Builders of bagging lines for feed, flour and fertiliser need a palletizing robot arm that takes filled bags off a roller conveyor and stacks them on pallets, work that now takes two people a shift. They buy the arm complete with its bag gripper, bolt it to a concrete floor inside their own fence and connect it to the line. Some will fit a gripper of their own, so the tool face must be standard.

The hall is dusty, at 0 to 40 °C. The arm must stay up when the power fails, and must keep hold of a bag when the air fails. A fitter with hand tools must be able to service it on site. It is a middle-priced product: buyers compare prices, but a stopped line costs them more. We expect to sell 120 a year.

| Need | Target or limit |
|---|---|
| Rated load at the tool face, gripper included | 160 kg |
| Bags | up to 50 kg, 700 × 450 × 170 mm |
| Rate | 600 bags an hour |
| Life with 50 kg bags | 20,000 hours |
| Bag's middle from the turning axis, at any stack height | 1,600 to 2,200 mm |
| Pick-up | 1,200 mm from the axis, 50 mm rollers at 75 mm pitch, 700 mm high |
| Stack | from a pallet deck at 150 mm up to 1,900 mm |
| Turning range | 300° |
| Repeatability | ±1 mm |
| Footprint on the floor | 1,200 × 1,200 mm |
| Headroom | 3,500 mm |
| Mass with gripper | 1,300 kg |
| Supply | 400 V three-phase, 14.5 kW of drives; air at 6 bar |
| Tool face | ISO 9409-1-125-6-M10 |

**Design reasoning**

The load weighs 160 × 9.81 = 1,570 N. Stacking needs long vertical moves, shorter radial ones, a swing between conveyor and pallet, and a turn of the bag. That makes four axes, with the tool face always level.

**Why a pantograph**

A jointed arm would hold 1,570 N × 2.2 m = 3.5 kNm at the shoulder from the load alone, and every level move would work both large joints. A column with a sliding beam would need rails about two metres long, out in the dust. I choose a pantograph on two short slides, one vertical and one horizontal, both inside a housing. The horizontal slide doesn't lift the load, and each slide gives one straight motion.

With a ratio n, the wrist moves n times the reach slide's travel and n − 1 times the lift slide's. At n = 4, a wrist stroke of 2,200 mm would take 733 mm of lift slide and a much taller turret. At n = 8, the load alone would put 7 × 1,570 N = 11 kN on the lift. I take 6: a forearm of 1,300 mm with a tail of 260, and a boom of 1,170. The working strokes are 240 mm for reach and 440 for lift, which give 1,440 and 2,200 at the wrist.

Each boom is a box 140 deep. With both slides on their buffers at the outer corners, their pivot lines close to 260 × sin 147.5° = 140 mm, so the boxes would touch. Each is therefore set 5 mm off its pivots, away from the other.

A pedestal 1,090 high puts the tool face between 386 and 2,586 mm over the floor, and between 1,025 and 2,465 mm from the axis. Two rods and a triangular plate at the elbow carry the level from the reach slide to the wrist.

**What each axis needs**

*Lift.* The load alone asks for 5 × 1,570 = 7.9 kN; with the arm I estimate 8 to 15 kN. A 5 kW servo gives 15.9 Nm × 75/24 × 2π/0.016 m × 0.9 = 17.6 kN continuously. The load pulls the carriage upward, so I fix the 50 × 16 ball screw at its lower end, where it works in tension. A belt lies between motor and screw, so the motor's brake isn't enough. A 60 Nm brake sits on the screw itself, against the 15,000 × 0.016/2π × 0.9 = 34 Nm that drives it back. A sensor counts the large pulley's turns, and this brake drops if the counts of motor and screw part.

*Reach.* Weight matters less here than swinging. At 150°/s and full reach the load pulls outward with 160 × 2.465 × 2.62² = 2.7 kN, which the pantograph makes 16 kN. With the arm I estimate 30 kN at most. A 3.5 kW servo on a 40 × 10 screw peaks at 32 × 2 × 2π/0.01 × 0.9 = 36 kN.

*Waist.* Reaching 150°/s in 0.8 s takes 3.3 rad/s² × 160 × 2.465² = 3.2 kNm for the load, which leaves 1.8 kNm of the drive's 5,000 Nm limit for the arm. The reducer is hollow for the cables and rated at 2,000 Nm; the motor gives 15.9 × 2 × 81 × 0.8 = 2,060. A slewing ring with a 400 mm race carries weight and tilt. The reducer stands on a seat floor only 6 mm thick, which passes torque but gives in tilt.

*Wrist.* A 1 kW servo through 1:81 gives 2.5 × 81 × 0.8 = 160 Nm. That turns 9 kgm² up to 300°/s in 0.3 s; a 50 kg bag has about 3.

**Structure and processes**

At 120 a year, large castings would need several patterns. Booms and forearm are laser-cut S235 sheet, 5 to 8 mm thick, bent and welded into closed boxes. They are also loaded sideways: stopping the swing at 8 m/s² puts 1.3 kN on the wrist, and a box resists the twist. The boom flanges run out into their webs on 20 mm radii, so that no crack starts at a square corner. Pedestal and turret are also welded from plate and tube, then machined whole, so that ring seat, rail seats and screw bearings line up.

The wrist bracket joins two pivot eyes, a rod lug and the reducer seat in one hollow shape. I sand-cast it in A356, with 14 mm walls and a 22 mm floor.

The main pivots turn on 50 mm pins of 42CrMo4, in opposed taper roller bearings set by shims. Play at a slide grows five or six times on its way to the wrist, so each slide runs on two rails of size 35 with four guide blocks.

**Holding a bag**

Eight fingers a side, 12 mm thick at 75 mm pitch, pass between the conveyor's rollers. Clamping from the sides would depend on how firmly the bag is filled; fingers carry it from below. Each jaw is shut by an air cylinder through a toggle, whose crank stands about 3° past centre. The bag's weight then locks the jaw, with or without air. A top holder faced with rubber presses with 0.4 MPa × 1,963 mm² = 785 N, and a pilot-operated check valve in its cylinder's upper port keeps that air in until the holder is told to rise.

**Cables, assembly and service**

Power, signals and air rise through the hollow waist with free length to twist, so 330° needs no slip ring. A conduit follows the levelling rods, clipped to them, with free loops at foot, elbow and wrist. Motors, reducers, screws, bearings, rails, cylinders and valves are bought.

The pedestal takes reducer and ring first. The lift is built into the turret frame on the bench, and the frame is lowered onto the ring. Reach drive, booms, links, forearm and the waist and lift motors follow, then wrist, rods, gripper, cables and covers. Belts slip on over the large pulleys before the motors are drawn out to tension them. A manifold reached through the side cover greases ring and slides; hubs and wrist have their own nipples.

**Check against the brief**

- Load 160 kg: met for the lift, reach and wrist drives by the sums above, which rest partly on my estimates for the arm. For the waist, the arm's inertia has to be worked out: over 1,800/3.3 = 545 kgm², the swing must start more gently. The structure is to be tested.
- Bags: met for width (514 mm between the side holders) and thickness (196 mm under the raised top holder). Met for weight at the fingers too: lifted at half a g, each of the 16 takes (1.5 × 490 + 785)/16 = 95 N, which even at its tip gives 95 × 240/170 = 134 MPa, against a yield of about 205 for 304 steel. A 700 mm bag overhangs the fingers by about 80 mm at each end; its sag is to be tested.
- Rate: to be tested. The slides' 400 mm/s gives 2.0 and 2.4 m/s at the wrist.
- Life: missed at the hub welds, and to be tested elsewhere. At 600 full double strokes an hour the lift screw lasts (110/11.5)³ × 10⁶ / 33,000 = 26,500 hours, and the reach screw (110/12)³ × 10⁶ / 28,800 = 26,700. With the full 160 kg the reach screw falls to about 16,800. The hub welds work near their fatigue limit by my estimate, and must be inspected after the first endurance run. A cracked one could drop the arm, so the sheet round the hubs must be thicker; how much has to be worked out, and the lift carries the added weight.
- Stacking distance: met, 1,450 to 2,465 mm at the very top. Closer in and high up, the rear boom would meet the turret's crown; the controller guards that corner, backed by a sensor and two buffers.
- Pick-up at 1,200 mm: met for reach (from 1,025 mm), height (tool face at 700 + 386 = 1,086 mm) and roller pitch (12 mm fingers in 25 mm gaps). The fingers dip 60 mm under the bag as they close, so the conveyor's side frame must lie lower than that; buyers have still to be asked whether theirs does. The controller also keeps the gripper off braces and floor low down and close in.
- Stack: met. Opening fingers sweep 446 mm under the tool face, so a pallet deck at 150 needs 596, and 386 is there. Carrying a bag over 1,900 needs about 2,300 of the 2,586. The bag drops about 60 mm on release, and up to about 230 beside a bag already laid, since the jaws open outward; whether the bags stand that is to be tested.
- Turning range: met, 330°.
- Repeatability: to be tested; 0.1 mm at the reach slide is 0.6 at the wrist.
- Footprint: met, 1,000 × 1,000 mm.
- Floor fixing: not shown. The floor plate has holes for eight M20 anchors; their pull in a full-speed stop, and the concrete that it asks for, have to be worked out.
- Headroom: met. The top pivot rises to 1,628 + 1,160 + 218 = 3,006 mm, and the boom's end about 70 more.
- Mass: met on an estimate of 1,095 kg; the first arm must be weighed.
- Supply: met, 5 + 5 + 3.5 + 1 = 14.5 kW, with air at 6 bar.
- Tool face: met, with six M10 on 125 mm, an 80 mm centring recess and a 10 mm dowel.
- Power failure: met for the lift by two brakes, but missed for the reach. Its screw has only its motor's brake, so a broken reach belt lets that slide drift to its buffers. The wrist then moves six times as far and could crush a fitter, so the reach screw needs a 60 Nm brake and a pulley sensor like the lift's, against 30,000 × 0.01/2π × 0.9 = 43 Nm; room for them has to be found.
- Air failure: met by the toggles against dropping a bag. Against sliding they aren't enough: with no pressure in the top holder, a swing at 150°/s with the bag at 2,200 mm would ask for a friction of 2.62² × 2.2/9.81 = 1.5, which a sack on steel fingers doesn't have. The holder's check valve therefore traps its air; whether the bag still slides lengthwise in that swing is to be tested.
- Dust and temperature: to be tested. Screws and rails have scrapers, and the reach screw a roof.
- Service with hand tools: to be tested on the first arm.
- Price: not costed; that must be done before release.

Two more weak spots remain. The conduit's free loops depend on a stiffness that I can only guess, so they need watching on the first arm, and a guide if they rub or kink. The crown may yield slightly in a full-speed crash, and must be checked after one; its stress has to be worked out before the arm is sold, and the plate thickened if it does yield.

**What can still break loose: hub and reach slide**

The model that follows doesn't yet have the thicker hub sheet, or the reach screw's brake and sensor. Both hold up its release.

design.py (build123d, millimetres) builds the pieces and their assembly, and ends with product, the parts list, where each made piece names the folder of its shop programs. Its other words: bodies: what moves as one, the first standing still; joins: how the copies of a body hold; joints: a tree, each at 0 in the pose drawn; stops: copies that meet at the end of a range; loops: pins that close a linkage; couples: gears, screws, belts and cables; cables: drawn only; order: each copy with the way it comes from, and how far; show: about six seconds of the product at work; stands: false if it is held, hung or bolted down; mounted: what a wall, door or bench holds; yearly: how many are made in a year; spec: the ratings, loads, sizes and flows of such a product; drives: what moves each axis; tools: tool points with their payload; tolerances: datums, sizes and fits that matter, by piece. Part 1 of 6:

FILE: design.py
"""Four-axis pantograph bag palletizer, 160 kg: pedestal, turret with two screw-driven slides, two booms, forearm, level wrist, bag gripper."""
import math
from contextlib import contextmanager
from types import SimpleNamespace as Sizes

from build123d import *


X, Y, Z = Vector(1, 0, 0), Vector(0, 1, 0), Vector(0, 0, 1)
LOW, HIGH = (Align.CENTER, Align.CENTER, Align.MIN), (Align.CENTER, Align.CENTER, Align.MAX)


def sin(a):
    return math.sin(math.radians(a))


def cos(a):
    return math.cos(math.radians(a))


def tan(a):
    return math.tan(math.radians(a))


def polar(d, angles):
    return [(d / 2 * cos(a), d / 2 * sin(a)) for a in angles]


def ring(d, count, start=0):
    return polar(d, [start + 360 * k / count for k in range(count)])


def grid(xs, ys):
    return [(x, y) for x in xs for y in ys]


def pair(half, middle=0):
    return middle - half, middle + half


# ---------------------------------------------------------------- fasteners
CLEAR = {3: 3.4, 4: 4.5, 5: 5.5, 6: 6.6, 8: 9, 10: 11, 12: 13.5, 16: 17.5, 20: 22}  # ISO 273
PITCH = {3: 0.5, 4: 0.7, 5: 0.8, 6: 1, 8: 1.25, 10: 1.5, 12: 1.75, 16: 2}
HEAD = {3: (5.5, 2.5), 4: (7, 3), 5: (8.5, 4), 6: (10, 5), 8: (13, 6), 10: (16, 8), 12: (18, 10), 16: (24, 14)}  # ISO 4762: head, key
BUTTON = {5: (9.5, 2.75, 3), 6: (10.5, 3.3, 4), 8: (14, 4.4, 5)}  # ISO 7380: head, height, key
HEX_HEAD = {16: 10}  # ISO 4017: height
SINK = {6: (11, 6.5), 10: (18, 11), 12: (20, 13)}  # counterbores: diameter, depth
NUT = {10: (16, 8.4, 5), 12: (18, 10.8, 6), 16: (24, 14.8, 8)}  # across flats, height, height of the thin nut
WASHER = {10: (10.5, 20, 2), 12: (13, 24, 2.5), 16: (17, 30, 3)}  # ISO 7089
DOWEL, DOWEL_L = 10, 24
SHIM = 1  # DIN 988; each is picked from a set, 0.1 to 2 thick, to suit the gap that is measured
FINE = 1.5  # pitch of the fine M16
SLIP = 0.03  # comes off a pilot or pin that is pushed in by hand
TIGHT, SNUG = 0.04, 0.02  # come off the seat of a taper bearing's cup (P7) and of a ball bearing (M7)
LEAD_IN, WELD_GAP, DRILL_POINT = 0.8, 0.2, 118
EDGE_BREAK = 0.5  # on the rims of the heavy plates

# ---------------------------------------------------------------- pantograph, ratio 6
BOOM, FORE, TAIL = 1170, 1300, 260  # foot to elbow, elbow to wrist, elbow to top pivot
HEEL = BOOM * TAIL / FORE  # rear boom, from its foot to the lower link
BOOM_LEAN, FORE_DIP = 23, 45
UP_BOOM, DOWN_FORE = Vector(-sin(BOOM_LEAN), 0, cos(BOOM_LEAN)), Vector(-cos(FORE_DIP), 0, -sin(FORE_DIP))
D = Vector(-82, 0, 1628)  # front boom's foot, on the reach slide
E = D + UP_BOOM * BOOM  # elbow
F = E + DOWN_FORE * FORE  # wrist pivot
C = E - DOWN_FORE * TAIL  # top pivot
B = D - DOWN_FORE * TAIL  # lower link on the rear boom
A = B - UP_BOOM * HEEL  # rear boom's foot, on the lift carriage
REAR_EYE, FRONT_EYE = (100, 110), (-115, 100)  # levelling eyes, back and up from their pivots
WRIST_TURN = 40
WAIST_RANGE, WRIST_RANGE = (-170, 160), (-180 - WRIST_TURN, 180 - WRIST_TURN)
REACH_RANGE, LIFT_RANGE = (-108, 142), (-193, 257)  # at the slides, from buffer to buffer
RUN_OUT = 5  # the working strokes end so far short of the buffers: 240 and 440, or 1,440 and 2,200 at the wrist
# The flange works from 1,025 to 2,465 out. High up and close in, the controller keeps the rear boom off the crown, backed by a sensor and two buffers;
# it also keeps the gripper off the braces and the floor.

# ---------------------------------------------------------------- pedestal
PEDESTAL_TURN = 40
PEDESTAL_W, PEDESTAL_H = 550, 1090
FLOOR_W, FLOOR_T, FLOOR_HOLE = 1000, 15, 200
ANCHORS = grid(pair(440), pair(220)) + grid(pair(220), pair(440))  # M20
TOP_W, TOP_T, TOP_HOLE = 570, 25, 300
FACING = 1  # milled out of top plate and chassis after welding, so that the slewing ring sits flat
POST, POST_WALL, POST_R, VENT = 80, 6, 12, 6
POST_L = PEDESTAL_H - TOP_T - FLOOR_T
PANEL_W, PANEL_T, PANEL_SET = PEDESTAL_W - 2 * POST, 6, 13
DOOR_W, DOOR_H, DOOR_Z, DOOR_LAP = 330, 520, 700, 30
DOOR_SCREWS = grid(pair(DOOR_W / 2 - 14), (-DOOR_H / 2 + 14, 0, DOOR_H / 2 - 14))
SOCKETS = grid(pair(45), [170])  # power and signal
SOCKET_CUT, SOCKET_SCREWS = (35, 82), grid(pair(16), pair(51.5))  # heavy-duty connector, size 16B: four M4 on 32 x 103
SOCKET_W, SOCKET_FLANGE_L, SOCKET_BODY_L = 43, 113, 93
AIR_INLET = (120, 170)
BRACE, BRACE_WALL, BRACE_R, BRACE_LEAN, BRACE_L, BRACE_MITRE = 60, 4, 8, 18, 920, 60
BRACE_FOOT = 640  # from the waist axis to the brace's middle, on the floor plate
BRACE_PLACE = Rot(0, 0, 45) * Pos(BRACE_FOOT, 0) * Rot(0, -BRACE_LEAN, 0)
EYE_HOLES = ring(600, 2, 45)  # M16, for lifting eyes
STOP_R, STOP_H, STOP_ROOT, STOP_CORE, STOP_D, STOP_SLEEVE = 332, 75, 8, 50, 80, (4, 74)  # the waist's stop, over a corner post
STOP_AT = polar(2 * STOP_R, [-45])[0]
DOG, DOG_FROM = (95, 50, 50), 287
CAM, CAM_R, CAM_ANGLE = (15, 130, 74), 264, 22  # its ends trip the waist's sensor 1 degree past the range, and 3 before the stop
WAIST_SENSOR = polar(2 * (CAM_R + 4), [PEDESTAL_TURN + CAM_ANGLE - 180 - sum(WAIST_RANGE) / 2])[0]

# ---------------------------------------------------------------- waist
SEAT_D, SEAT_T, SEAT_RISE, SEAT_BORE = 440, 27, 5, 90
SEAT_CUP, SEAT_FLOOR, SEAT_HUB = 280, 6, 16
SEAT_Z, CYCLO_SHIM = PEDESTAL_H - FACING, 2
RING_OD, RING_ID, RING_RACE, RING_H, RING_STEP, RING_BALL = 493, 307, 400, 70, 10, 25  # slewing ring 010.25.400
RING_INNER_PCD, RING_OUTER_PCD = 343, 457
RING_INNER = ring(RING_INNER_PCD, 12, 15)
RING_OUTER = ring(RING_OUTER_PCD, 12, 15)  # each has room for a key; the towers' outer welds stop short of the heads
RING_PORT = polar(RING_OUTER_PCD, [95])[0]
ACCESS, ACCESS_HOLES = 40, polar(RING_INNER_PCD, (-5, -35))  # a key reaches the inner ring's screws through these, as the turret is turned
CYCLO_OUT, CYCLO_CASE, CYCLO_FLANGE, CYCLO_PILOT, CYCLO_IN, CYCLO_BORE, CYCLO_RATIO = 180, 264, 300, 240, 70, 56, 81
CYCLO_H, CYCLO_RISE = SEAT_T + RING_H - CYCLO_SHIM, 5  # output face to the casing's flange; its top over the deck
CYCLO_OUT_SCREWS = ring(150, 12, 15)
CYCLO_CASE_SCREWS = polar(275, (-30, -10, 10, 30, 150, 170, 190, 210))
TUBE_OD, TUBE_ID, TUBE_L, TUBE_RISE = 52, 46, 200, 4
TRUNKS = [(20, (-11, 0)), (14, (10, 7)), (10, (8, -11))]  # power, signals and air: diameter, and place in the hollow shaft
SPIDER_T, SPIDER_D, SPIDER_ROD, SPIDER_BORE, SPIDER_ROD_L = 8, 84, 16, 10, 55
SPIDER_FEET = [(36, 84), (84, 36)]  # on the reducer's casing and inside the belt's loop, so that the belt lifts off over them

# ---------------------------------------------------------------- turret; heights count from the chassis's top
CHASSIS_T = 25
CHASSIS_Z = SEAT_Z + SEAT_T + RING_H - FACING
DECK = CHASSIS_Z + CHASSIS_T
FRONT, REAR, HALF_W, BEVEL = -410, 480, 270, 18
HOUSING = [(FRONT, 0), (FRONT, 410), (35, 890), (360, 890), (REAR, 770), (REAR, 0)]
COVER_T, SLOT, COVER_GAP, COVER_LIP = 2, 190, 0.5, 15
FRONT_COVER_H = 290
LIFTING_HOLES = grid((FRONT + 25, REAR - 40), pair(240))  # M16
STRIP_W, STRIP_T, STRIP_EDGE = 60, 6, 20  # cover strips
FRONT_STRIP_L, REAR_STRIP_L = 395, 750
FRONT_SCREWS, REAR_SCREWS = (40, 270), (40, 375, 710)
HATCH, HATCH_LID, HATCH_SCREWS = 201, (208, 250, 11), grid(pair(80), pair(108))  # under the lift pulley; its lid carries the screw's brake

RAIL_W, RAIL_H, RAIL_WAIST, RAIL_PITCH, RAIL_SINK = 34, 29, 25, 80, 12  # profile rail 35
BLOCK_H, BLOCK_W, BLOCK_L, BLOCK_STEEL, BLOCK_GAP, BLOCK_PORT, BLOCK_HOLES = 55, 70, 112.4, 80, 7.5, 33, grid(pair(25), pair(25))
BAR_T, BAR_SHOULDER, BAR_LEDGE = 25, 4, 8  # rail bars
WEB_T, BEARER_T, BRIDGE_T, PLATE_T = 15, 25, 40, 25

NUT_ANGLES = (15, 45, 135, 165, 195, 225, 315, 345)  # ball screws, with nuts to DIN 69051
REACH_SCREW = Sizes(d=40, lead=10, nut_d=63, nut_l=110, flange=93, flange_t=15, flats=70, bolt=8, bolt_l=30, bolts=polar(78, NUT_ANGLES))
LIFT_SCREW = Sizes(d=50, lead=16, nut_d=75, nut_l=128, flange=110, flange_t=16, flats=85, bolt=10, bolt_l=35, bolts=polar(93, NUT_ANGLES))
# Their fixed bearings: flanged cartridges with 60 degree thrust bearings, three for the reach and a pair for the lift
REACH_SUPPORT = Sizes(journal=30, od=72, pilot=85, depth=39, flange=(100, 100), flange_t=24, nose=24, bolt=10, bolt_l=35, sunk=SINK[10][1], bolts=grid(pair(38), pair(38)), nut_d=45, nut_t=12)
LIFT_SUPPORT = Sizes(journal=40, od=90, pilot=105, depth=BRIDGE_T, flange=(116, 124), flange_t=20, nose=26, bolt=12, bolt_l=45, sunk=0, bolts=grid(pair(42), pair(48)), nut_d=58, nut_t=14)
SCREW_END, LIFT_PULLEY_BORE, LIFT_NECK = 25, 32, 28
NUT_RISE, NUT_BOSS = 60, 48  # from a screw to its plate
NUT_BRACKET_T, LIFT_BOSS = 60, 58
LIFT_FLANK, LIFT_FLANK_R = 50, 48  # the lift bracket's sides are hollowed round the guide blocks' grease elbows
REACH_BRACKET_T, REACH_EAR_T, REACH_GROOVE = 96, 20, (82, 20, 11)
REACH_FLANK, REACH_KEEL, BUFFER_BULGE = 26, 39, 34  # where the reach bracket's sides turn in, and its keel's half width; the keel leaves a buffer room to swell
# Each bracket's foot on its plate: half width, screws with their length and the depth of their holes, and dowels
NUT_FOOT = Sizes(half=88, screw=12, screw_l=35, deep=26, screws=grid(pair(49) + pair(72), pair(14)), dowels=grid(pair(26), [0]))
REACH_FOOT = Sizes(half=93, screw=16, screw_l=50, deep=29, screws=grid(pair(76), (-26, 0, 26)), dowels=grid(pair(52), [0]))
BRAKE_D, BRAKE_H, BRAKE_PLATE, BRAKE_DISC, BRAKE_HUB, BRAKE_GAP = 165, 66.3, 10, (130, 11), (48, 30), 0.15  # spring-applied, size 14, drawn released
BRAKE_SCREWS, BRAKE_LEAD = ring(145, 3, 90), 40
END_WASHER = (36, 4)

BELT_PITCH, BELT_W, BELT_BACK, BELT_LAND = 8, 30, 1.55, 0.69  # HTD 8M
BELT_TOOTH = [(0.96, 3.17), (1.77, 2.61), (2.37, 1.56), (2.9, 0)]
SMALL_TEETH, LARGE_TEETH, LIFT_TEETH = 24, 48, 75
SHORT_BELT, MIDDLE_BELT, LONG_BELT = (75, LARGE_TEETH), (107, LARGE_TEETH), (117, LIFT_TEETH)  # reach, waist and lift: teeth of belt and large pulley
PULLEY_W, PULLEY_RIM, PULLEY_GAP = 38, 2, 17  # the gap lies between the motor's face and the pulley
PULLEY_POCKET = (52, 10)  # in the reach screw's pulley, for the bearing's lock nut
PULLEY_RECESS, MONITOR_R, MONITOR_HOLE = (50, 162, 8), 68, 18  # the lift pulley clears the brake's screws, and a factor 1 sensor counts its six holes, 150 a second at most
MOTOR_W, MOTOR_PILOT, MOTOR_SHAFT, MOTOR_SHAFT_L, MOTOR_PCD, MOTOR_FLANGE_T = 130, 110, 28, 55, 145, 12
MOTOR_L, LONG_MOTOR_L, MOTOR_Y, WAIST_MOTOR_Z, LIFT_MOTOR_Z = 251, 305, 200, 75, 98
MOTOR_PLUGS, PLUG_THREAD_L, PLUG_OFFSET = (23, 17), 10, 24  # M23 and M17 connectors
MOTOR_PLATE_W, MOTOR_PLATE_T, MOTOR_SLOT_X, MOTOR_SCREW_Y = 196, 12, 84, (2, 34)
MOTOR_TENSION, MOTOR_SLACK = 3, 18  # the slots let a motor so far out, and so far in to slip its belt over a flange; the reach motor goes in 5, as its large pulley has none
MOTOR_SLOTS = grid(pair(MOTOR_SLOT_X), MOTOR_SCREW_Y)
FOOT_T, FOOT_FROM, FOOT_TO = 20, -9, 46


def pitch_radius(teeth):
    return teeth * BELT_PITCH / (2 * math.pi)


def belt_centres(belt):
    """Distance between the axes of the small and the large pulley."""
    length, r1, r2 = belt[0] * BELT_PITCH, pitch_radius(SMALL_TEETH), pitch_radius(belt[1])
    c = length / 2
    for _ in range(20):
        a = math.asin((r2 - r1) / c)
        c = (length - math.pi * (r1 + r2) - 2 * a * (r2 - r1)) / (2 * math.cos(a))
    return c


FOOT_RISE, HEEL_RISE = 103, 92  # pivots D and A over their plates
BUFFER = (50, 50, 10)  # diameter, length and stud; two at each end of each slide
BUFFER_GIVE, REACH_GIVE = 22, BUFFER[1] - REACH_SUPPORT.flange_t  # their strokes to a steel stop, on the lift and on the reach
BOOM_BUFFER, BOOM_BUFFER_Y, BUFFER_STUD_L = (30, 30, 8), 52, 16

SLIDE_Z = D.Z - DECK - FOOT_RISE - PLATE_T  # underside of the reach slide
SLIDE_FROM, SLIDE_TO, SLIDE_HALF, SLIDE_NOTCH = -128, 76, 168, -80
SLIDE_BLOCKS, SLIDE_NUT, NOTCH_HALF, NOTCH_R = (-90, 25), 8, 84, 20  # from D
REACH_RAIL_Y, REACH_RAIL_FROM, REACH_RAIL_TO, REACH_BAR_W = 130, -388, 135, 44
BED_H, BED_HALF = SLIDE_Z - BLOCK_H - BAR_T, REACH_RAIL_Y - WEB_T / 2
BED_HEEL = [(45, 0), (45, 62), (REACH_RAIL_TO, 135)]  # the waist belt passes under it
BED_WINDOW = [(x, z, 20) for x, z in ((-180, 65), (-50, 65), (8, 118), (8, 142), (-180, 142))]
REACH_Z, REACH_BUFFERS = SLIDE_Z - NUT_RISE, grid(pair(77), [-44])  # reach screw, and the buffers from its axis
REACH_EARS = D.X + SLIDE_NUT - REACH_BRACKET_T / 2
REACH_FIXED = REACH_EARS - REACH_RANGE[1] - BUFFER[1]
REACH_TAIL = REACH_EARS + REACH_EAR_T - REACH_RANGE[0] + BUFFER[1]
REACH_SCREW_TO = REACH_EARS + REACH_BRACKET_T + REACH_SCREW.flange_t - REACH_RANGE[0] + REACH_GIVE
REACH_KEEL_T = BUFFER[1] - REACH_GIVE
REACH_MOTOR_Z = REACH_Z - belt_centres(SHORT_BELT)
BEARER_NECK, BEARER_TOP, BEARER_SHOULDER = 92, REACH_Z + 52, BED_H - 2
RIB_Z, RIB_T, RIB_W = 149, 10, 50
TAIL_T, TAIL_FOOT, TAIL_DIP, TAIL_BEVEL = 25, 110, (22, 178), 16
SHIELD_HALF, SHIELD_LIP, SHIELD_LIP_FROM, SHIELD_TO = 28, 8.5, 57, 450  # the roof over the reach screw, from the bearer's front
SHIELD_SCREWS = grid([BEARER_T / 2], pair(20))

A_Z = A.Z - DECK
CARRIAGE_X = A.X + HEEL_RISE  # front of the lift carriage
CARRIAGE_FROM, CARRIAGE_TO, CARRIAGE_HALF, CARRIAGE_NOTCH = -66, 154, 185, 132
CARRIAGE_BLOCKS, CARRIAGE_NUT = (-30, 95), 96  # from A
LIFT_X, LIFT_RAIL_X, LIFT_RAIL_Y = CARRIAGE_X + PLATE_T + NUT_RISE, CARRIAGE_X + PLATE_T + BLOCK_H, 150
LIFT_PULLEY_Z = LIFT_MOTOR_Z - PULLEY_GAP - PULLEY_W
BRIDGE_Z = LIFT_PULLEY_Z + PULLEY_W + 2 + LIFT_SUPPORT.nut_t + BRIDGE_T  # its top
CARRIAGE_SILL = BRIDGE_Z - A_Z - LIFT_RANGE[0] + BUFFER_GIVE  # it lands on the bridge, and the carriage's top on the crown's horns
LIFT_BUFFER_AT = grid(pair(90), [-8])  # on the nut bracket
LIFT_BUFFERS = [(LIFT_X - v, u) for u, v in LIFT_BUFFER_AT]
BUFFER_POST_L = A_Z + CARRIAGE_NUT - NUT_BRACKET_T / 2 + LIFT_RANGE[0] - BUFFER[1] - BRIDGE_Z
TOWER_HALF, TOWER_REAR, TOWER_H = 190, REAR - COVER_T - STRIP_T, A_Z + LIFT_RANGE[1] + BUFFER_GIVE + CARRIAGE_TO
CROWN_X, CROWN_HORN, HORN_FRONT, HORN_SENSOR = (345, 402), (90, 130), 287, 300
TOWER = [(25, 0), (TOWER_REAR, 0), (TOWER_REAR, REAR_STRIP_L), (CROWN_X[1], TOWER_H), (310, TOWER_H), (300, 640), (200, 535), (-10, 470), (-10, 190), (25, 160)]
PORTAL_X, PORTAL_H, PORTAL_R = (98, 312), 440, 40
TOWER_LEADS, LEAD_HOLE = [(LIFT_X, 24), (LIFT_X + MONITOR_R, 160)], 20
TIE_X, TIE_T = (-10, 110), 12  # from bed to tower
BRIDGE_NOSE, BRIDGE_REAR = [(296, 62), (312, 62), (360, 112)], 455
CROWN_SCREWS = grid([LIFT_RAIL_X + BAR_T / 2], (-176, -144, 144, 176))
LIFT_BAR_FROM, LIFT_RAIL_L = 82, 732
LIFT_BAR_W = TOWER_HALF - LIFT_RAIL_Y + RAIL_W / 2 + BAR_LEDGE
LIFT_SCREW_TO = TOWER_H - 9
WAIST_MOTOR_X = math.sqrt(belt_centres(MIDDLE_BELT) ** 2 - MOTOR_Y ** 2)
LIFT_MOTOR_X = LIFT_X - math.sqrt(belt_centres(LONG_BELT) ** 2 - MOTOR_Y ** 2)

SENSOR_L, SENSOR_GAP, SENSOR_NUT, SENSOR_THREAD = 60, 2, (17, 4), 18  # M12 x 1, range 4; a guide block's steel slides past its face
SENSOR_EDGE = BLOCK_STEEL / 2 - RUN_OUT + 4  # the block's edge reaches the sensor's rim as the working stroke ends
SENSOR_Y, TAB_W, TAB_T, TAB_Z = REACH_RAIL_Y + 28, 22, 6, BED_H - 14
REACH_SENSORS = D.X + SLIDE_BLOCKS[0] - REACH_RANGE[1] - SENSOR_EDGE, D.X + SLIDE_BLOCKS[1] - REACH_RANGE[0] + SENSOR_EDGE
LIFT_SENSORS = grid([LIFT_RAIL_X - 30], [A_Z + end + block + edge for end, block, edge in zip(LIFT_RANGE, CARRIAGE_BLOCKS, pair(SENSOR_EDGE))])
BOX_AT, BOX = (-308, -212), (120, 96, 220)  # junction box
BOX_SCREWS = grid(pair(40), pair(30))  # from under the chassis
BOX_PLUGS = [(y, z) for z in (112, 86, 60, 34) for y in (32, 10, -12, -34)]  # in its rear end
BOX_TRUNKS, PLUG_L = grid(pair(22), [144]), 30
BOX_CONDUIT, BOX_BEND, BOX_BEND_R = (-14, 190), 45, 55  # the conduit leaves over the plugs by an elbow fitting
TRIM_T, TRIM_LEG, TRIM_GRIP, TRIM_L = 1.5, 12, 0.3, (210, 110)  # edge trim, from the near tower's front corner back and down; the plate spreads each leg by the grip
BOARD_AT, BOARD, BOARD_T, BOARD_RISE = (-280, 212), (90, 60), 1.6, 10  # encoder battery
BOARD_SCREWS = grid(pair(BOARD[0] / 2 - 5), pair(BOARD[1] / 2 - 5))
BOARD_COVER, BOARD_COVER_T, BOARD_COVER_SCREWS = (104, 74, 40), 3, grid(pair(60), pair(25))
CELL_AT, CELL_PEG, CELL_PEGS = (18, 10), 2.64, [(-2.75, -6), (-49.23, 6)]  # holder for an AA cell
EARTH_AT, PEDESTAL_EARTH, EARTH_T = (-385, -165), (-125, 170), 2

GREASE_AT, GREASE, GREASE_SCREWS, GREASE_Z, NIPPLE_NOTCH = (-130, 245), (70, 22, 40), grid(pair(28), [0]), 30, 20  # its nipple is reached through the far cover
ELBOW_H, ELBOW_REACH, ELBOW_D, PORT_DEEP, STUB_L = 12, 18.5, 10.5, 7, 10  # push-in elbows M6 for tube 4
DIVIDER, DIVIDER_SCREWS, DIVIDER_ENDS = (26, 130, 18), grid([0], pair(25)), pair(7)  # one on each slide feeds its nut and its four blocks
DIVIDER_SIDE, SLIDE_DIVIDER, CARRIAGE_DIVIDER = REACH_SCREW.flange / 2 + ELBOW_H, 63, 46
SLIDE_LINE = (SLIDE_NUT + REACH_BRACKET_T / 2 + 4, -89)  # where the nut's line passes through the slide

# ---------------------------------------------------------------- main pivots
PIN, CUP, CONE_T, CUP_T, SEAL_T, SEAL_ROOM = 50, 80, 20, 15.5, 8, 10  # taper roller bearing 32010, seal 60 x 80
HUB_D, HUB_SHOULDER, LONG_HUB, SHORT_HUB, HUB_GAP = 108, 72, 85, 70, 3  # hubs by their half lengths
EYE_T, SLEEVE_D = 25, 60  # the eye of a block, link or fork
SLEEVE_L = SHIM + EYE_T + HUB_GAP + SEAL_ROOM
CAP_D, CAP_T, CAP_END = 96, 7, 12
BALL_OD, BALL_T, DOUBLE_T = 90, 23, 30.2  # double-row ball bearings 4210 and 3210
SHIM_D, SUPPORT_T = 75, 3  # DIN 988: the caps' shims, and a support ring under each of the foot pin's caps
SPACER_L = HUB_GAP + SEAL_ROOM
LINK_Y = LONG_HUB + HUB_GAP  # inner face of the lower links and the heel blocks
FOOT_Y = LINK_Y + BALL_T + SPACER_L - SUPPORT_T  # inner face of the foot blocks
LINK_R, LINK_WAIST, BLOCK_R, HORN_R = 62, 32, 55, 24
FOOT_BASE, FOOT_SCREWS, FOOT_DOWELS = (-78, 68), (-60, -4, 52), (-32, 24)
HEEL_BASE, HEEL_SCREWS, HEEL_DOWELS = (-50, 130), (-30, 40, 110), (5, 75)

# ---------------------------------------------------------------- booms and forearm
BOOM_DEPTH, BOOM_W, WALL, WALL_R, RELIEF = 140, 160, 5, 5, 3
BOOM_OFFSET = 5  # each boom lies so far off its pivots, away from the other, so that they clear each other at the corners of the field
FLANGE_STOP, THROAT_FRONT, THROAT_REAR = 65, 150, 90  # where the flanges end, from a pivot
RELIEF_R = 20  # each of a boom's flanges runs out into its web on this radius, so that no crack starts there
BULKHEAD_SET = 6
BOOM_WINDOW, WINDOW_W, REAR_BULKHEAD = (20, 275), 90, 304  # from the rear boom's foot: the reach screw's end dips into this notch
GUARD_L, GUARD_T, FRONT_GUARD, REAR_GUARD = 395, 1.5, 415, 272  # guards start so far under the upper pivot
GUARD_SCREWS, GUARD_SCREW_Y = pair(110, FRONT_GUARD + GUARD_L - BOOM / 2), 20  # even about the front boom's middle
FORE_W, FORE_ROOT, FORE_R, FORE_TOP = 130, 350, 65, 110
NOSE_STOP = 62  # where the forearm's flanges end, from the wrist pivot
NOSE_BULKHEAD = FORE - NOSE_STOP - BULKHEAD_SET
HEAD_HALF, CHEEK_T, CHEEK_R, HOOD_T, ROOT_T = 95, 8, 10, 6, 8
HEAD_END = FORE_ROOT - ROOT_T
HEAD_PLAN = (-142, -90, 250, 302)  # along the forearm from the elbow: where the cheeks step out and in
HEAD_RIDGE = [(HEAD_END, FORE_TOP), (80, 140), (HEAD_PLAN[1], 134), (-232, 58)]
ELBOW_R, HEAD_NOTCH, CHIN_FROM = 75, (-97, -4, 20), 235
CHIN_LEG, CHIN_LEAN = 268, 45  # the chin turns up to the hood, clear of the front boom, and closes the head
THROAT, THROAT_Y = (-200, -64), 36  # it runs on past the cheeks' outer bend, over the front boom's flange

# ---------------------------------------------------------------- levelling
ROD_OD, ROD_ID, ROD_THREAD_L, ROD_SET = 26, 14, 42, 40  # the tube starts ROD_SET from the eye
EYE_BORE, EYE_W, EYE_RING_W, EYE_HEAD, EYE_BALL, EYE_STUD = 16, 21, 15, 42, 28.6, 66  # rod end M16
ROD_WASHER = (17, 45, 6)  # DIN 6340; it keeps tube and jam nut clear of the elbow plate and the horned block
ROD_Y = FOOT_Y + EYE_T + ROD_WASHER[2] + EYE_W / 2
TRIANGLE_Y, TRIANGLE_T = ROD_Y + EYE_W / 2 + ROD_WASHER[2], 15
TRIANGLE_R, TRIANGLE_TIP = 66, 28
TRIANGLE_WINDOW = [(-62, 92, 9), (36, 96, 9), (34, 78, 9), (-52, 76, 9)]
ROCKER_D, ROCKER_LIP, ROCKER_Y, ROCKER_SCREWS = 120, 6, 121, ring(105, 4, 45)
KEEPER_D, KEEPER_T, COLLAR_D, ROCKER_PILOT = 60, 8, 72, 5
CONDUIT, CONDUIT_OFFSET, CLIP_W, CONDUIT_FITTING = 34, 37, 20, 44
REAR_CLIPS, FRONT_CLIPS = (250, 510, 830), (430, 740)
# The conduit's service loops. Each point has the link that it swings with, its place from the pivot, and its heading: up from the x axis, and toward the far side.
FOOT_LOOP = [("turret", (75, -235, -135), 30, -10), ("rear rod", (125, -190, 205), 120, 35)]
ELBOW_LOOP = [("rear rod", (240, -270, 5), 100, -70), ("front boom", (175, -475, -80), 235, -20),
              ("forearm", (-175, -425, -100), 125, 15), ("front rod", (-380, -210, -45), 245, 45)]
WRIST_LOOP = [("front rod", (85, -260, 390), 240, -35)]

# ---------------------------------------------------------------- wrist; its sizes count from pivot F
WRIST_AHEAD, WRIST_R, WRIST_WALL, WRIST_FLOOR, WRIST_LOW, WRIST_HIGH = 185, 92, 14, 22, 70, 175
WRIST_SHOULDER, WRIST_THROAT, DRAFT, WRIST_EYE_D = 135, 82, 1.5, 104
WRIST_HALF = SHORT_HUB + HUB_GAP + EYE_T
WRIST_LUG_D, WRIST_LUG_DRAFT, WRIST_HEEL, WRIST_BLEND = 56, 8, 65, 3
LUG_PAD_D, LUG_PAD_T, LUG_PAD_SLOPE, LUG_BLEND = 136, 10, 60, 10  # the wall is thicker behind the rod's lug, and the lug runs into it on a large fillet
FLOOR_BLEND = 15  # where the floor's rear edge runs into the walls
RV_FLANGE, RV_FLANGE_T, RV_PILOT, RV_CASE, RV_OUT, RV_DROP, RV_RISE, RV_RATIO = 160, 18, 105, 124, 100, 14, 30, 81
RV_SCREWS, RV_OUT_SCREWS = ring(143, 8, 22.5), ring(58, 6)
ADAPTER_D, ADAPTER_FLANGE_T, ADAPTER_H, ADAPTER_ROOF = 124, 10, 90, 22
REDUCER_CORD, MOTOR_CORD, CORD_SEAT = 2, 1.5, 1.4  # O-rings in corner seats of 1.4 cords, which squeeze them 18%
GREASE_PORTS, WRIST_EARTH = grid(pair(47), [0]), (0, -52)
WRIST_MOTOR_W, WRIST_MOTOR_PILOT, WRIST_MOTOR_SHAFT, WRIST_MOTOR_SHAFT_L, WRIST_MOTOR_PCD, WRIST_MOTOR_L = 80, 70, 19, 35, 90, 190
GEAR_SEAT, GEAR_WEB, GEAR_SCREW = ADAPTER_H - WRIST_MOTOR_SHAFT_L, 12, 6  # the input gear seats on the motor shaft's end, held by a screw in its centre hole
FLANGE_D, FLANGE_T, FLANGE_PILOT, FLANGE_RECESS = 160, 28, 80, 18  # ISO 9409-1-125-6-M10; 8 of the recess are free over its own screws' heads
FLANGE_SCREWS, FLANGE_DOWEL = ring(125, 6), (0, 62.5)
WRIST_BOX_AT, WRIST_BOX = (-140, 5), (72, 56, 48)
GLAND_RISE, GLAND_REACH, GLAND_AIM = 62, 24, 55  # the conduit's elbow fitting on its lid points up and back, outside the rod's eye
GLAND_THREAD, GLAND_THREAD_L = 32, 12  # M32 x 1.5, EN 60423
WRIST_BOX_SCREWS = grid(pair(26), pair(18))
TOOL = F + Vector(-WRIST_AHEAD, 0, -WRIST_LOW - ADAPTER_FLANGE_T - RV_FLANGE_T - RV_DROP - FLANGE_T)

# ---------------------------------------------------------------- gripper; its sizes count from the tool flange
MOUNT_W, MOUNT_T = 250, 25
SPIGOT_BORE, SPIGOT_L, SPIGOT_PRESS = 66, 12, 0.05  # the centring ring, half in the mount and half in the flange
TRAY_D, TRAY_H, TRAY_T, TRAY_R, TRAY_SCREWS = 410, 38, 2, 8, ring(210, 4)
TRAY_LINE, TRAY_HOLE, TRAY_EXIT_Z, TRAY_EXITS = 8, 14, 20, (-96, -104)  # air and valve lead
SPIRAL_R, SPIRAL_STEP, SPIRAL_STEPS = (100, 172), 30, 21
BEAM, BEAM_WALL, BEAM_R, SPINE_X, CROSS_Y, CROSS_L = 50, 5, 4, 100, 270, 690
BUSH_D, BUSH_HOLE = 16, 16.5  # bushes keep the screws from crushing the tubes
SPINE_L, MOUNT_SCREWS = 2 * CROSS_Y - BEAM, grid(pair(SPINE_X), pair(100))
PILLOW_H, PILLOW_L, PILLOW_W, PILLOW_FOOT, PILLOW_SCREWS = 36.5, 140, 38, 15, pair(52.5)  # UCP205
SHAFT_D, SHAFT_X, SHAFT_Z = 25, 225, -MOUNT_T - BEAM - PILLOW_H
SPINE_HOLES, CROSS_HOLES = [(y, 0) for _, y in MOUNT_SCREWS[:2]], [(x + u, 0) for x in pair(SHAFT_X) for u in PILLOW_SCREWS]
ARM_Y, ARM_T, ARM_HUB, ARM_HORN, HORN_EYE, ARM_SWING, CROSS_PIN = 309, 20, 30, 65, 16, 45, 8
TAIL_HUB, TAIL_PIN_L = 24, 45  # the arm at the shaft's other end clears the other jaw's ram
COMB_AT, COMB, COMB_LOBE = (65, -100), (30, 60), 34  # the finger bar, from the shaft, when shut: the bag then lies nearly under the shaft
COMB_DOWELS, COMB_DOWEL_L = grid([0], pair(21)), 40  # at each end they carry the comb's moment into the arm
FINGER_D, FINGER_DROP, FINGER_R, FINGER_REACH, FINGER_TIP = 12, 180, 30, 240, 2  # shut, the tips are 100 apart, and a bag of 190 fits over them
FINGERS = [75 * (k - 3.5) for k in range(8)]
GUIDE, GUIDE_T, GUIDE_SCREWS, GUIDE_SPACER, GUIDE_SPACER_D = (560, 150), 5, (-225, 0, 225), 13, 20  # side holders; their spacers are picked for the bag's width
# Each ram turns a crank, whose links push the arm's horn. Shut, the knee stands 3 degrees past centre: a load on the fingers then locks the jaw, with or without air
BEAM_Z, CRANK_X, CRANK_KNEE, CRANK_LEVER, CRANK_ANGLE, CRANK_HUB, TOGGLE_L = -MOUNT_T - BEAM / 2, 145, 45, 65, 68, 20, 60
TOGGLE_T, TOGGLE_R, TOGGLE_PLAY = 6, 12, 0.1
KNEE_BUSH, CRANK_BUSH = Sizes(bore=12, od=14, length=9, flange=20, wall=1), Sizes(bore=20, od=23, length=21.5, flange=30, wall=1.5)  # composite, flanged
KNEE_PIN_HEAD, KNEE_CLIP, KNEE_PIN_END = (18, 3), (9, 18.5, 1.1), 3  # retaining washer DIN 6799, size 9
SPIGOT_D, POST_COLLAR, POST_PLAY, POST_HOLE, POST_WASHER = 25, 32, 0.3, 12.1, (13, 37, 3)  # ISO 7093
COLLAR_GAP = 0.5  # under the collars of crank post and ram spacer, which seat on the cross beam's far wall alone
KNEE_GRIP, POST_SHOULDER = ARM_T + 2 * (KNEE_BUSH.wall + TOGGLE_PLAY + TOGGLE_T), ARM_Y - CRANK_BUSH.wall - CROSS_Y - BEAM / 2
CRANK_POST_L = POST_SHOULDER + CRANK_BUSH.length + POST_PLAY
CRANK_AT, HORN_OPEN = Vector(CRANK_X, BEAM_Z), Vector(SHAFT_X - ARM_HORN * sin(ARM_SWING / 2), SHAFT_Z + ARM_HORN * cos(ARM_SWING / 2))
TOGGLE_SPAN = HORN_OPEN - CRANK_AT
CRANK_OPEN = math.degrees(math.atan2(TOGGLE_SPAN.Y, TOGGLE_SPAN.X) - math.acos((CRANK_KNEE ** 2 + TOGGLE_SPAN.length ** 2 - TOGGLE_L ** 2) / (2 * CRANK_KNEE * TOGGLE_SPAN.length)))
KNEE_OPEN, LEVER_OPEN = (CRANK_AT + Vector(r * cos(a), r * sin(a)) for r, a in ((CRANK_KNEE, CRANK_OPEN), (CRANK_LEVER, CRANK_OPEN - CRANK_ANGLE)))
RAM_BORE, RAM_W, RAM_ROD, RAM_STROKE, RAM_BODY, RAM_CAP, RAM_NOSE, RAM_PINS, RAM_HOLE = 50, 65, 20, 80, (27, 213), 33, (40, 27), 325, 16.25  # ISO 15552
RAM_PORTS, RAM_PORT, RAM_PORT_PITCH, RAM_PORT_DEEP = (RAM_BODY[0] + RAM_CAP / 2, RAM_BODY[1] - RAM_CAP / 2), 13.16, 1.337, 10  # G1/4
FITTING_D, FITTING_REACH, PILOT_H, THROTTLE_H, CHECK_H, CHECK_INLET = 18, 22, 8, 20, 34, 22
RAM_Y, RAM_X = ARM_Y + ARM_T + WASHER[16][2] + EYE_W / 2, LEVER_OPEN.X - math.sqrt(RAM_PINS ** 2 - (LEVER_OPEN.Y - BEAM_Z) ** 2)
PRESS_BORE, PRESS_BODY, PRESS_STROKE, PRESS_FOOT, PRESS_FLANGE, PRESS_GUIDE_Y = 50, (64, 148, 144), 100, 12, (110, 10), 55
PRESS_SCREWS, PAD_SCREWS = grid(pair(46), pair(30)), grid(pair(20), pair(60))
PRESS_PORT_X, PRESS_PORTS = -20, (-30, 20 - PRESS_BODY[2])  # G1/4, over and under the piston
PAD, PAD_T, PAD_LIP, PAD_RUBBER = (300, 420), 3, 25, 4  # top holder
VALVE_X, VALVE, VALVE_SCREWS = -40, (46, 90, 42), pair(36)
REGULATOR_X, REGULATOR, REGULATOR_FOOT, REGULATOR_SCREWS, REGULATOR_PORTS = 50, (28, 26, 26), (52, 5), pair(20), grid(pair(7), [17])  # for the top holder


# ---------------------------------------------------------------- grease nipple, DIN 71412 B
GREASE_NIPPLE_D = 6  # thread, major diameter
GREASE_NIPPLE_DEEP = 5.5  # length of the thread
GREASE_NIPPLE_AF = 9  # hexagon, across flats
GREASE_NIPPLE_BODY = 8  # height of the hexagon
GREASE_NIPPLE_ANGLE = 45  # the head's lean from the thread's axis
GREASE_NIPPLE_Z = 4.5  # height at which the head's axis leaves the thread's
GREASE_NIPPLE_OUT = 5.0  # along the head's axis to its foot
GREASE_NIPPLE_HEAD = 6.5  # diameter of the head's bead, which the coupler grips


# ================================================================ features
def frame(at, z=Z, x=None):
    """A place whose z axis points along z."""
    z = Vector(z)
    return Plane(origin=at, x_dir=x if x is not None else (Y if abs(z.normalized().X) > 0.9 else X - z * z.X / z.dot(z)), z_dir=z).location


UNDERSIDE = frame((0, 0, 0), -Z)
HUB_PORT, BLOCK_SIDE = frame((HUB_D / 2, 0, 0), X), frame((0, BLOCK_W / 2, BLOCK_PORT), Y)


def holes(points, d, depth, face=0):
    """Holes that go down from a face: a height, or a place whose z points out of the metal."""
    face = Pos(0, 0, face) if isinstance(face, (int, float)) else face
    with Locations(*[face * Pos(*p) for p in points]):
        Cylinder(d / 2, depth, align=HIGH, mode=Mode.SUBTRACT)


def sunk_holes(points, size, t, face):
    holes(points, CLEAR[size], t, face)
    holes(points, *SINK[size], face)


def bore(at, d, depth, face):
    """A hole that takes a pilot, sleeve or bearing, with a lead-in at its mouth."""
    holes([at], d, depth, face)
    with Locations((Pos(0, 0, face) if isinstance(face, (int, float)) else face) * Pos(*at)):
        Cone(d / 2, d / 2 + LEAD_IN, LEAD_IN, align=HIGH, mode=Mode.SUBTRACT)


def break_rim(plate, *sides):
    """Breaks the outer edge of a plate's underside (0) or top (-1)."""
    chamfer([edge for side in sides for edge in plate.faces().sort_by(Axis.Z)[side].outer_wire().edges()], EDGE_BREAK)


def sensor_hole(face, t):
    """Tapped for a sensor on its far side, and drilled clear from this face."""
    holes([(0, 0)], 12, t, face)
    holes([(0, 0)], CLEAR[12], t - SENSOR_THREAD, face)
    with Locations(face * Pos(0, 0, SENSOR_THREAD - t)):
        Cone(0, CLEAR[12] / 2, CLEAR[12] / 2 / tan(DRILL_POINT / 2), align=HIGH, mode=Mode.SUBTRACT)


def disc(d, z0, z1, mode=Mode.ADD):
    with Locations((0, 0, z0)):
        Cylinder(d / 2, z1 - z0, align=LOW, mode=mode)

def turned(*corners):
    """Half section of a round piece, from (diameter, z) corners; a third number chamfers that corner."""
    points = []
    for before, (d, z, *edge), after in zip(corners[-1:] + corners[:-1], corners, corners[1:] + corners[:1]):
        here = Vector(d / 2, z)
        points += [here + (Vector(p[0] / 2, p[1]) - here).normalized() * edge[0] for p in (before, after)] if edge else [here]
    with BuildSketch(Plane.XZ) as section:
        with BuildLine():
            Polyline(*points, close=True)
        make_face()
    return section.sketch


def outline(*nodes):
    """A face within straight lines and arcs, anticlockwise: (x, y) is a corner, (x, y, r) a lobe about that point, with r < 0 a hollow."""
    nodes = [(Vector(n[0], n[1]), n[2] if len(n) > 2 else 0) for n in nodes]
    runs = []
    for (p, r), (q, s) in zip(nodes, nodes[1:] + nodes[:1]):
        out = (q - p).normalized().rotate(Axis.Z, -math.degrees(math.acos((r - s) / (q - p).length)))
        runs.append((p + out * r, q + out * s))
    with BuildSketch() as face:
        with BuildLine():
            for (start, end), (following, _) in zip(runs, runs[1:] + runs[:1]):
                Line(start, end)
                if (following - end).length > 1e-6:
                    TangentArc(end, following, tangent=end - start)
        make_face()
    return face.sketch


def polygon(points):
    with BuildSketch() as face:
        with BuildLine():
            Polyline(*points, close=True)
        make_face()
    return face.sketch


def tube_section(w, wall, r):
    with BuildSketch() as section:
        RectangleRounded(w, w, r)
        RectangleRounded(w - 2 * wall, w - 2 * wall, max(r - wall, 0.5), mode=Mode.SUBTRACT)
    return section.sketch


def neutral(t, r):
    return 0.38 if r <= t else 0.43 if r <= 3 * t else 0.5


def allowance(angle, t, r):
    return math.radians(abs(angle)) * (r + neutral(t, r) * t)


def flange(a, b, height, t, r):
    """Flat outline and bend of a square flange whose outer face is to stand on the line a-b; the web lies toward the x axis."""
    a, b = Vector(a), Vector(b)
    out = (b - a).normalized().rotate(Axis.Z, 90)
    out *= math.copysign(1, out.dot(Vector(0, a.Y)))
    line, tip, root = allowance(90, t, r) / 2 - r - t, allowance(90, t, r) + height - 2 * (r + t), -r - t - 2 * RELIEF
    return [a + out * root, b + out * root, b + out * tip, a + out * tip], (a + out * line, b + out * line, 90)


def round_relief(shape, end):
    """The cut that rounds a boom flange's flat outline into the web, at its start (0) or its end (1)."""
    out = (shape[3 - end] - shape[end]).normalized()
    centre = shape[end] + out * (RELIEF + RELIEF_R)
    with BuildSketch() as cut:
        SlotCenterPoint(centre + out * BOOM_W / 2, centre, 2 * RELIEF_R)
    return cut.sketch


def develop(section, t, r, base):
    """Unrolls a bent strip, given by the corners of its underside. Returns each corner's x in the flat and the angle there; leg `base` lies on its own x."""
    legs = [Vector(q) - Vector(p) for p, q in zip(section, section[1:])]
    angles = [0, *(math.degrees(math.atan2(u.cross(v).Z, u.dot(v))) for u, v in zip(legs, legs[1:])), 0]
    gain = [allowance(a, t, r) / 2 - (r + t * (a > 0)) * tan(abs(a) / 2) for a in angles]
    xs = [0]
    for k, leg in enumerate(legs):
        xs.append(xs[-1] + leg.length + gain[k] + gain[k + 1])
    return [x - xs[base] + section[base][0] - gain[base] for x in xs], angles


def between(x, xs, ys):
    k = min(max(sum(x > v for v in xs), 1), len(xs) - 1)
    return ys[k - 1] + (ys[k] - ys[k - 1]) * (x - xs[k - 1]) / (xs[k] - xs[k - 1])


class Blank:
    """A sheet-metal piece in the flat: outline, thickness, inner bend radius, a point that stays flat, and its bends (from, to, angle), outermost first."""

    def __init__(self, sketch, t, r, base, bends):
        self.face, self.t, self.r, self.base = sketch.face(), t, r, Vector(base)
        self.bends = [(Vector(a), Vector(b), angle) for a, b, angle in bends]

    def mirrored(self):
        flip = lambda p: Vector(p.X, -p.Y)
        return Blank(self.face.mirror(Plane.XZ), self.t, self.r, flip(self.base), [(flip(a), flip(b), angle) for a, b, angle in self.bends])

    def folded(self):
        t, r = self.t, self.r
        part = Solid.extrude(self.face, Z * t)
        for a, b, angle in self.bends:
            if (b - a).cross(self.base - a).Z > 0:
                a, b = b, a
            along, width = (b - a).normalized(), allowance(angle, t, r)
            out = Z.cross(along)
            root = Plane(origin=a - out * width / 2, x_dir=along, z_dir=Z)
            hinge = Axis(root.origin + Z * (t + r if angle > 0 else -r), along)
            sections = []
            for k in range(5):
                inset = min(max(k / 4, 1e-4), 1 - 1e-4) * width
                run = (Edge.make_line(root.origin + out * inset, root.origin + out * inset + b - a) & self.face).vertices()
                x0, x1 = (f((Vector(v) - a).dot(along) for v in run) for f in (min, max))
                sections.append((x0, x1, Wire.make_polygon([root.from_local_coords(p) for p in ((x0, 0, 0), (x1, 0, 0), (x1, 0, t), (x0, 0, t))]).rotate(hinge, angle * k / 4)))
            if all(abs(s[0] - sections[0][0]) + abs(s[1] - sections[0][1]) < 0.01 for s in sections):
                bend = Solid.revolve(Face(sections[0 if angle > 0 else -1][2]), abs(angle), hinge)
            else:
                bend = Solid.make_loft([s[2] for s in sections])
            halves = part.cut(root.location * Pos(-0.01, 0, -1) * Solid.make_box((b - a).length + 0.02, width, t + 2)).solids()
            web, leg = sorted(halves, key=lambda s: not s.is_inside(self.base + Z * t / 2))
            part = web.fuse(bend, leg.translate(out * -width).rotate(hinge, angle), tol=0.005).solid()
        return part


# ================================================================ pedestal
def make_floor_plate():
    with BuildPart() as plate:
        with BuildSketch():
            RectangleRounded(FLOOR_W, FLOOR_W, 20)
            Circle(FLOOR_HOLE / 2, mode=Mode.SUBTRACT)
        extrude(amount=FLOOR_T)
        break_rim(plate, -1)
        holes(ANCHORS, CLEAR[20], FLOOR_T, FLOOR_T)
    return plate.part


def make_post():
    with BuildPart() as post:
        extrude(tube_section(POST, POST_WALL, POST_R), amount=POST_L)
        holes([(0, 0)], VENT, POST_WALL, frame((-POST / 2, 0, POST), -X))
    return post.part


def make_panel():
    with BuildPart() as panel:
        with BuildSketch():
            Rectangle(PANEL_W, POST_L, align=(Align.CENTER, Align.MIN))
        extrude(amount=PANEL_T)
    return panel.part


def make_socket_panel():
    with BuildPart() as panel:
        add(make_panel())
        with BuildSketch():
            with Locations(*SOCKETS):
                RectangleRounded(*SOCKET_CUT, 3)
        extrude(amount=PANEL_T, mode=Mode.SUBTRACT)
        holes([(x + u, y + v) for x, y in SOCKETS for u, v in SOCKET_SCREWS], 4, PANEL_T, PANEL_T)
        holes([AIR_INLET], CLEAR[16], PANEL_T, PANEL_T)
        holes([PEDESTAL_EARTH], 6, PANEL_T, PANEL_T)
    return panel.part


def make_door_panel():
    with BuildPart() as panel:
        add(make_panel())
        with BuildSketch():
            with Locations((0, DOOR_Z)):
                RectangleRounded(DOOR_W - 2 * DOOR_LAP, DOOR_H - 2 * DOOR_LAP, 30)
        extrude(amount=PANEL_T, mode=Mode.SUBTRACT)
        holes([(x, DOOR_Z + y) for x, y in DOOR_SCREWS], 6, PANEL_T, PANEL_T)
    return panel.part


def make_door():
    with BuildPart() as door:
        with BuildSketch():
            RectangleRounded(DOOR_W, DOOR_H, 14)
        extrude(amount=COVER_T)
        holes(DOOR_SCREWS, CLEAR[6], COVER_T, COVER_T)
    return door.part


def make_top_plate():
    with BuildPart() as plate:
        with BuildSketch():
            RectangleRounded(TOP_W, TOP_W, 20)
            Circle(TOP_HOLE / 2, mode=Mode.SUBTRACT)
        extrude(amount=TOP_T)
        break_rim(plate, 0, -1)
        holes([(0, 0)], SEAT_D + 6, FACING, TOP_T)
        holes(RING_INNER + EYE_HOLES, 16, TOP_T, TOP_T)
        holes([STOP_AT], STOP_CORE + 2 * WELD_GAP, TOP_T, TOP_T)
    return plate.part


def make_brace():
    """Its top is notched over the post's corner, and runs out into it."""
    with BuildPart() as brace:
        extrude(tube_section(BRACE, BRACE_WALL, BRACE_R).moved(Pos(0, 0, -BRACE)), amount=BRACE_L + 2 * BRACE)
        for z, mitre, keep in ((0, BRACE_LEAN, Keep.TOP), (BRACE_L, -BRACE_MITRE, Keep.BOTTOM)):
            split(bisect_by=Plane(origin=(0, 0, z), z_dir=(sin(mitre), 0, cos(mitre))), keep=keep)
        with BuildSketch(Plane(BRACE_PLACE.inverse())):
            RectangleRounded(PEDESTAL_W, PEDESTAL_W, POST_R)
        extrude(amount=POST_L, mode=Mode.SUBTRACT)
        holes([(0, 0)], VENT, BRACE_WALL, frame((-BRACE / 2, 0, BRACE), -X))
    return brace.part


def make_stop_post():
    """Goes through the top plate and is welded on both sides. In a runaway it bends, at about 120 kN, and holds"""
    foot = -TOP_T - STOP_ROOT
    with BuildPart() as post:
        revolve(turned((0, foot), (STOP_CORE, foot, 1), (STOP_CORE, STOP_H, 1), (0, STOP_H)), Axis.Z)
    return post.part


def make_stop_sleeve():
    (foot, top), inner = STOP_SLEEVE, 0.97 * STOP_CORE
    with BuildPart() as sleeve:
        revolve(turned((inner, foot), (STOP_D, foot, 2), (STOP_D, top, 2), (inner, top)), Axis.Z)
    return sleeve.part


def make_waist_cam():
    with BuildPart() as cam:
        Box(*CAM, align=LOW)
    return cam.part


# ================================================================ waist
def make_turntable_seat():
    """Centred in the top plate; centres the slewing ring. The reducer stands on the cup's thin floor, which is stiff in torsion but gives in tilt,
    so that the ring alone carries the turret."""
    top = SEAT_T + SEAT_RISE
    with BuildPart() as seat:
        revolve(turned((SEAT_BORE, -SEAT_HUB, 1), (CYCLO_OUT, -SEAT_HUB, 1), (CYCLO_OUT, -SEAT_FLOOR), (TOP_HOLE - 0.5, -SEAT_FLOOR, 1.5), (TOP_HOLE - 0.5, 0), (SEAT_D, 0, 1), (SEAT_D, SEAT_T, 2),
                       (RING_ID - 0.1, SEAT_T), (RING_ID - 0.1, top, 1.5), (SEAT_CUP, top, 1), (SEAT_CUP, 0), (SEAT_BORE, 0, 1)), Axis.Z)
        holes(RING_INNER, CLEAR[16], SEAT_T, SEAT_T)
        holes(CYCLO_OUT_SCREWS, CLEAR[12], SEAT_HUB)
    return seat.part


def make_reducer_shim():
    """Comes in several thicknesses, so that the slewing ring carries the turret and the reducer only turns it"""
    with BuildPart() as shim:
        disc(CYCLO_FLANGE, 0, CYCLO_SHIM)
        holes([(0, 0)], CYCLO_PILOT + 1, CYCLO_SHIM, CYCLO_SHIM)
        holes(CYCLO_CASE_SCREWS, CLEAR[12], CYCLO_SHIM, CYCLO_SHIM)
    return shim.part


def make_hollow_shaft():  # keeps the cables off the reducer's fast shaft
    return make_spacer(TUBE_OD, TUBE_ID, TUBE_L, 1)


def make_seat_plate():
    with BuildPart() as plate:
        with BuildSketch():
            Circle(SPIDER_D / 2)
            for foot in SPIDER_FEET:
                SlotCenterPoint(Vector(foot) / 2, foot, 24)
            Circle(TUBE_OD / 2 + 0.1, mode=Mode.SUBTRACT)
        extrude(amount=SPIDER_T)
        holes(SPIDER_FEET, CLEAR[8], SPIDER_T, SPIDER_T)
    return plate.part


def make_spacer(od, bore, length, edge=0.5):
    with BuildPart() as spacer:
        revolve(turned((bore, 0, edge), (od, 0, edge), (od, length, edge), (bore, length, edge)), Axis.Z)
    return spacer.part


def make_support_rod():
    with BuildPart() as rod:
        Cylinder(SPIDER_ROD / 2, SPIDER_ROD_L, align=LOW)
        Hole(SPIDER_BORE / 2)
    return rod.part


# ================================================================ turret frame
def make_chassis():
    with BuildPart() as chassis:
        with BuildSketch() as plan:
            with Locations(((FRONT + REAR) / 2, 0)):
                Rectangle(REAR - FRONT, 2 * HALF_W)
            chamfer(plan.vertices(), BEVEL)
            with Locations((LIFT_X, 0)):
                Circle(HATCH / 2, mode=Mode.SUBTRACT)
        extrude(amount=CHASSIS_T)
        break_rim(chassis, 0)  # the covers stand on the upper edge
        holes([(0, 0)], RING_OD + 5, FACING, UNDERSIDE)
        bore((0, 0), CYCLO_PILOT, CHASSIS_T, frame((0, 0, FACING), -Z))
        holes(LIFTING_HOLES, 16, CHASSIS_T, CHASSIS_T)
        holes(RING_OUTER, CLEAR[16], CHASSIS_T, CHASSIS_T)
        sunk_holes(CYCLO_CASE_SCREWS, 12, CHASSIS_T, CHASSIS_T)  # the reach motor comes down over these as its belt is tensioned
        holes(ACCESS_HOLES, ACCESS, CHASSIS_T, CHASSIS_T)
        holes([RING_PORT], 6, CHASSIS_T, CHASSIS_T)
        holes([WAIST_SENSOR], 12, CHASSIS_T, CHASSIS_T)
        holes(BOX_SCREWS, CLEAR[6], CHASSIS_T, Pos(*BOX_AT, CHASSIS_T))
        holes([EARTH_AT], 6, 14, CHASSIS_T)
        holes(GREASE_SCREWS, 6, 14, Pos(*GREASE_AT, CHASSIS_T))
        holes(BOARD_SCREWS, 3, 8, Pos(*BOARD_AT, CHASSIS_T))
        holes(BOARD_COVER_SCREWS, 5, 11, Pos(*BOARD_AT, CHASSIS_T))
        holes(HATCH_SCREWS, 8, CHASSIS_T, Pos(LIFT_X, 0, CHASSIS_T))
    return chassis.part


def make_hatch_lid():
    """Carries the lift screw's brake, which finds its place on the shaft before the lid's screws are tightened"""
    length, width, t = HATCH_LID
    with BuildPart() as lid:
        with BuildSketch():
            RectangleRounded(length, width, 12)
            Circle(ACCESS / 2, mode=Mode.SUBTRACT)
        extrude(amount=t)
        holes(HATCH_SCREWS, CLEAR[8], t, t)
        holes(BRAKE_SCREWS, 8, t, t)
    return lid.part
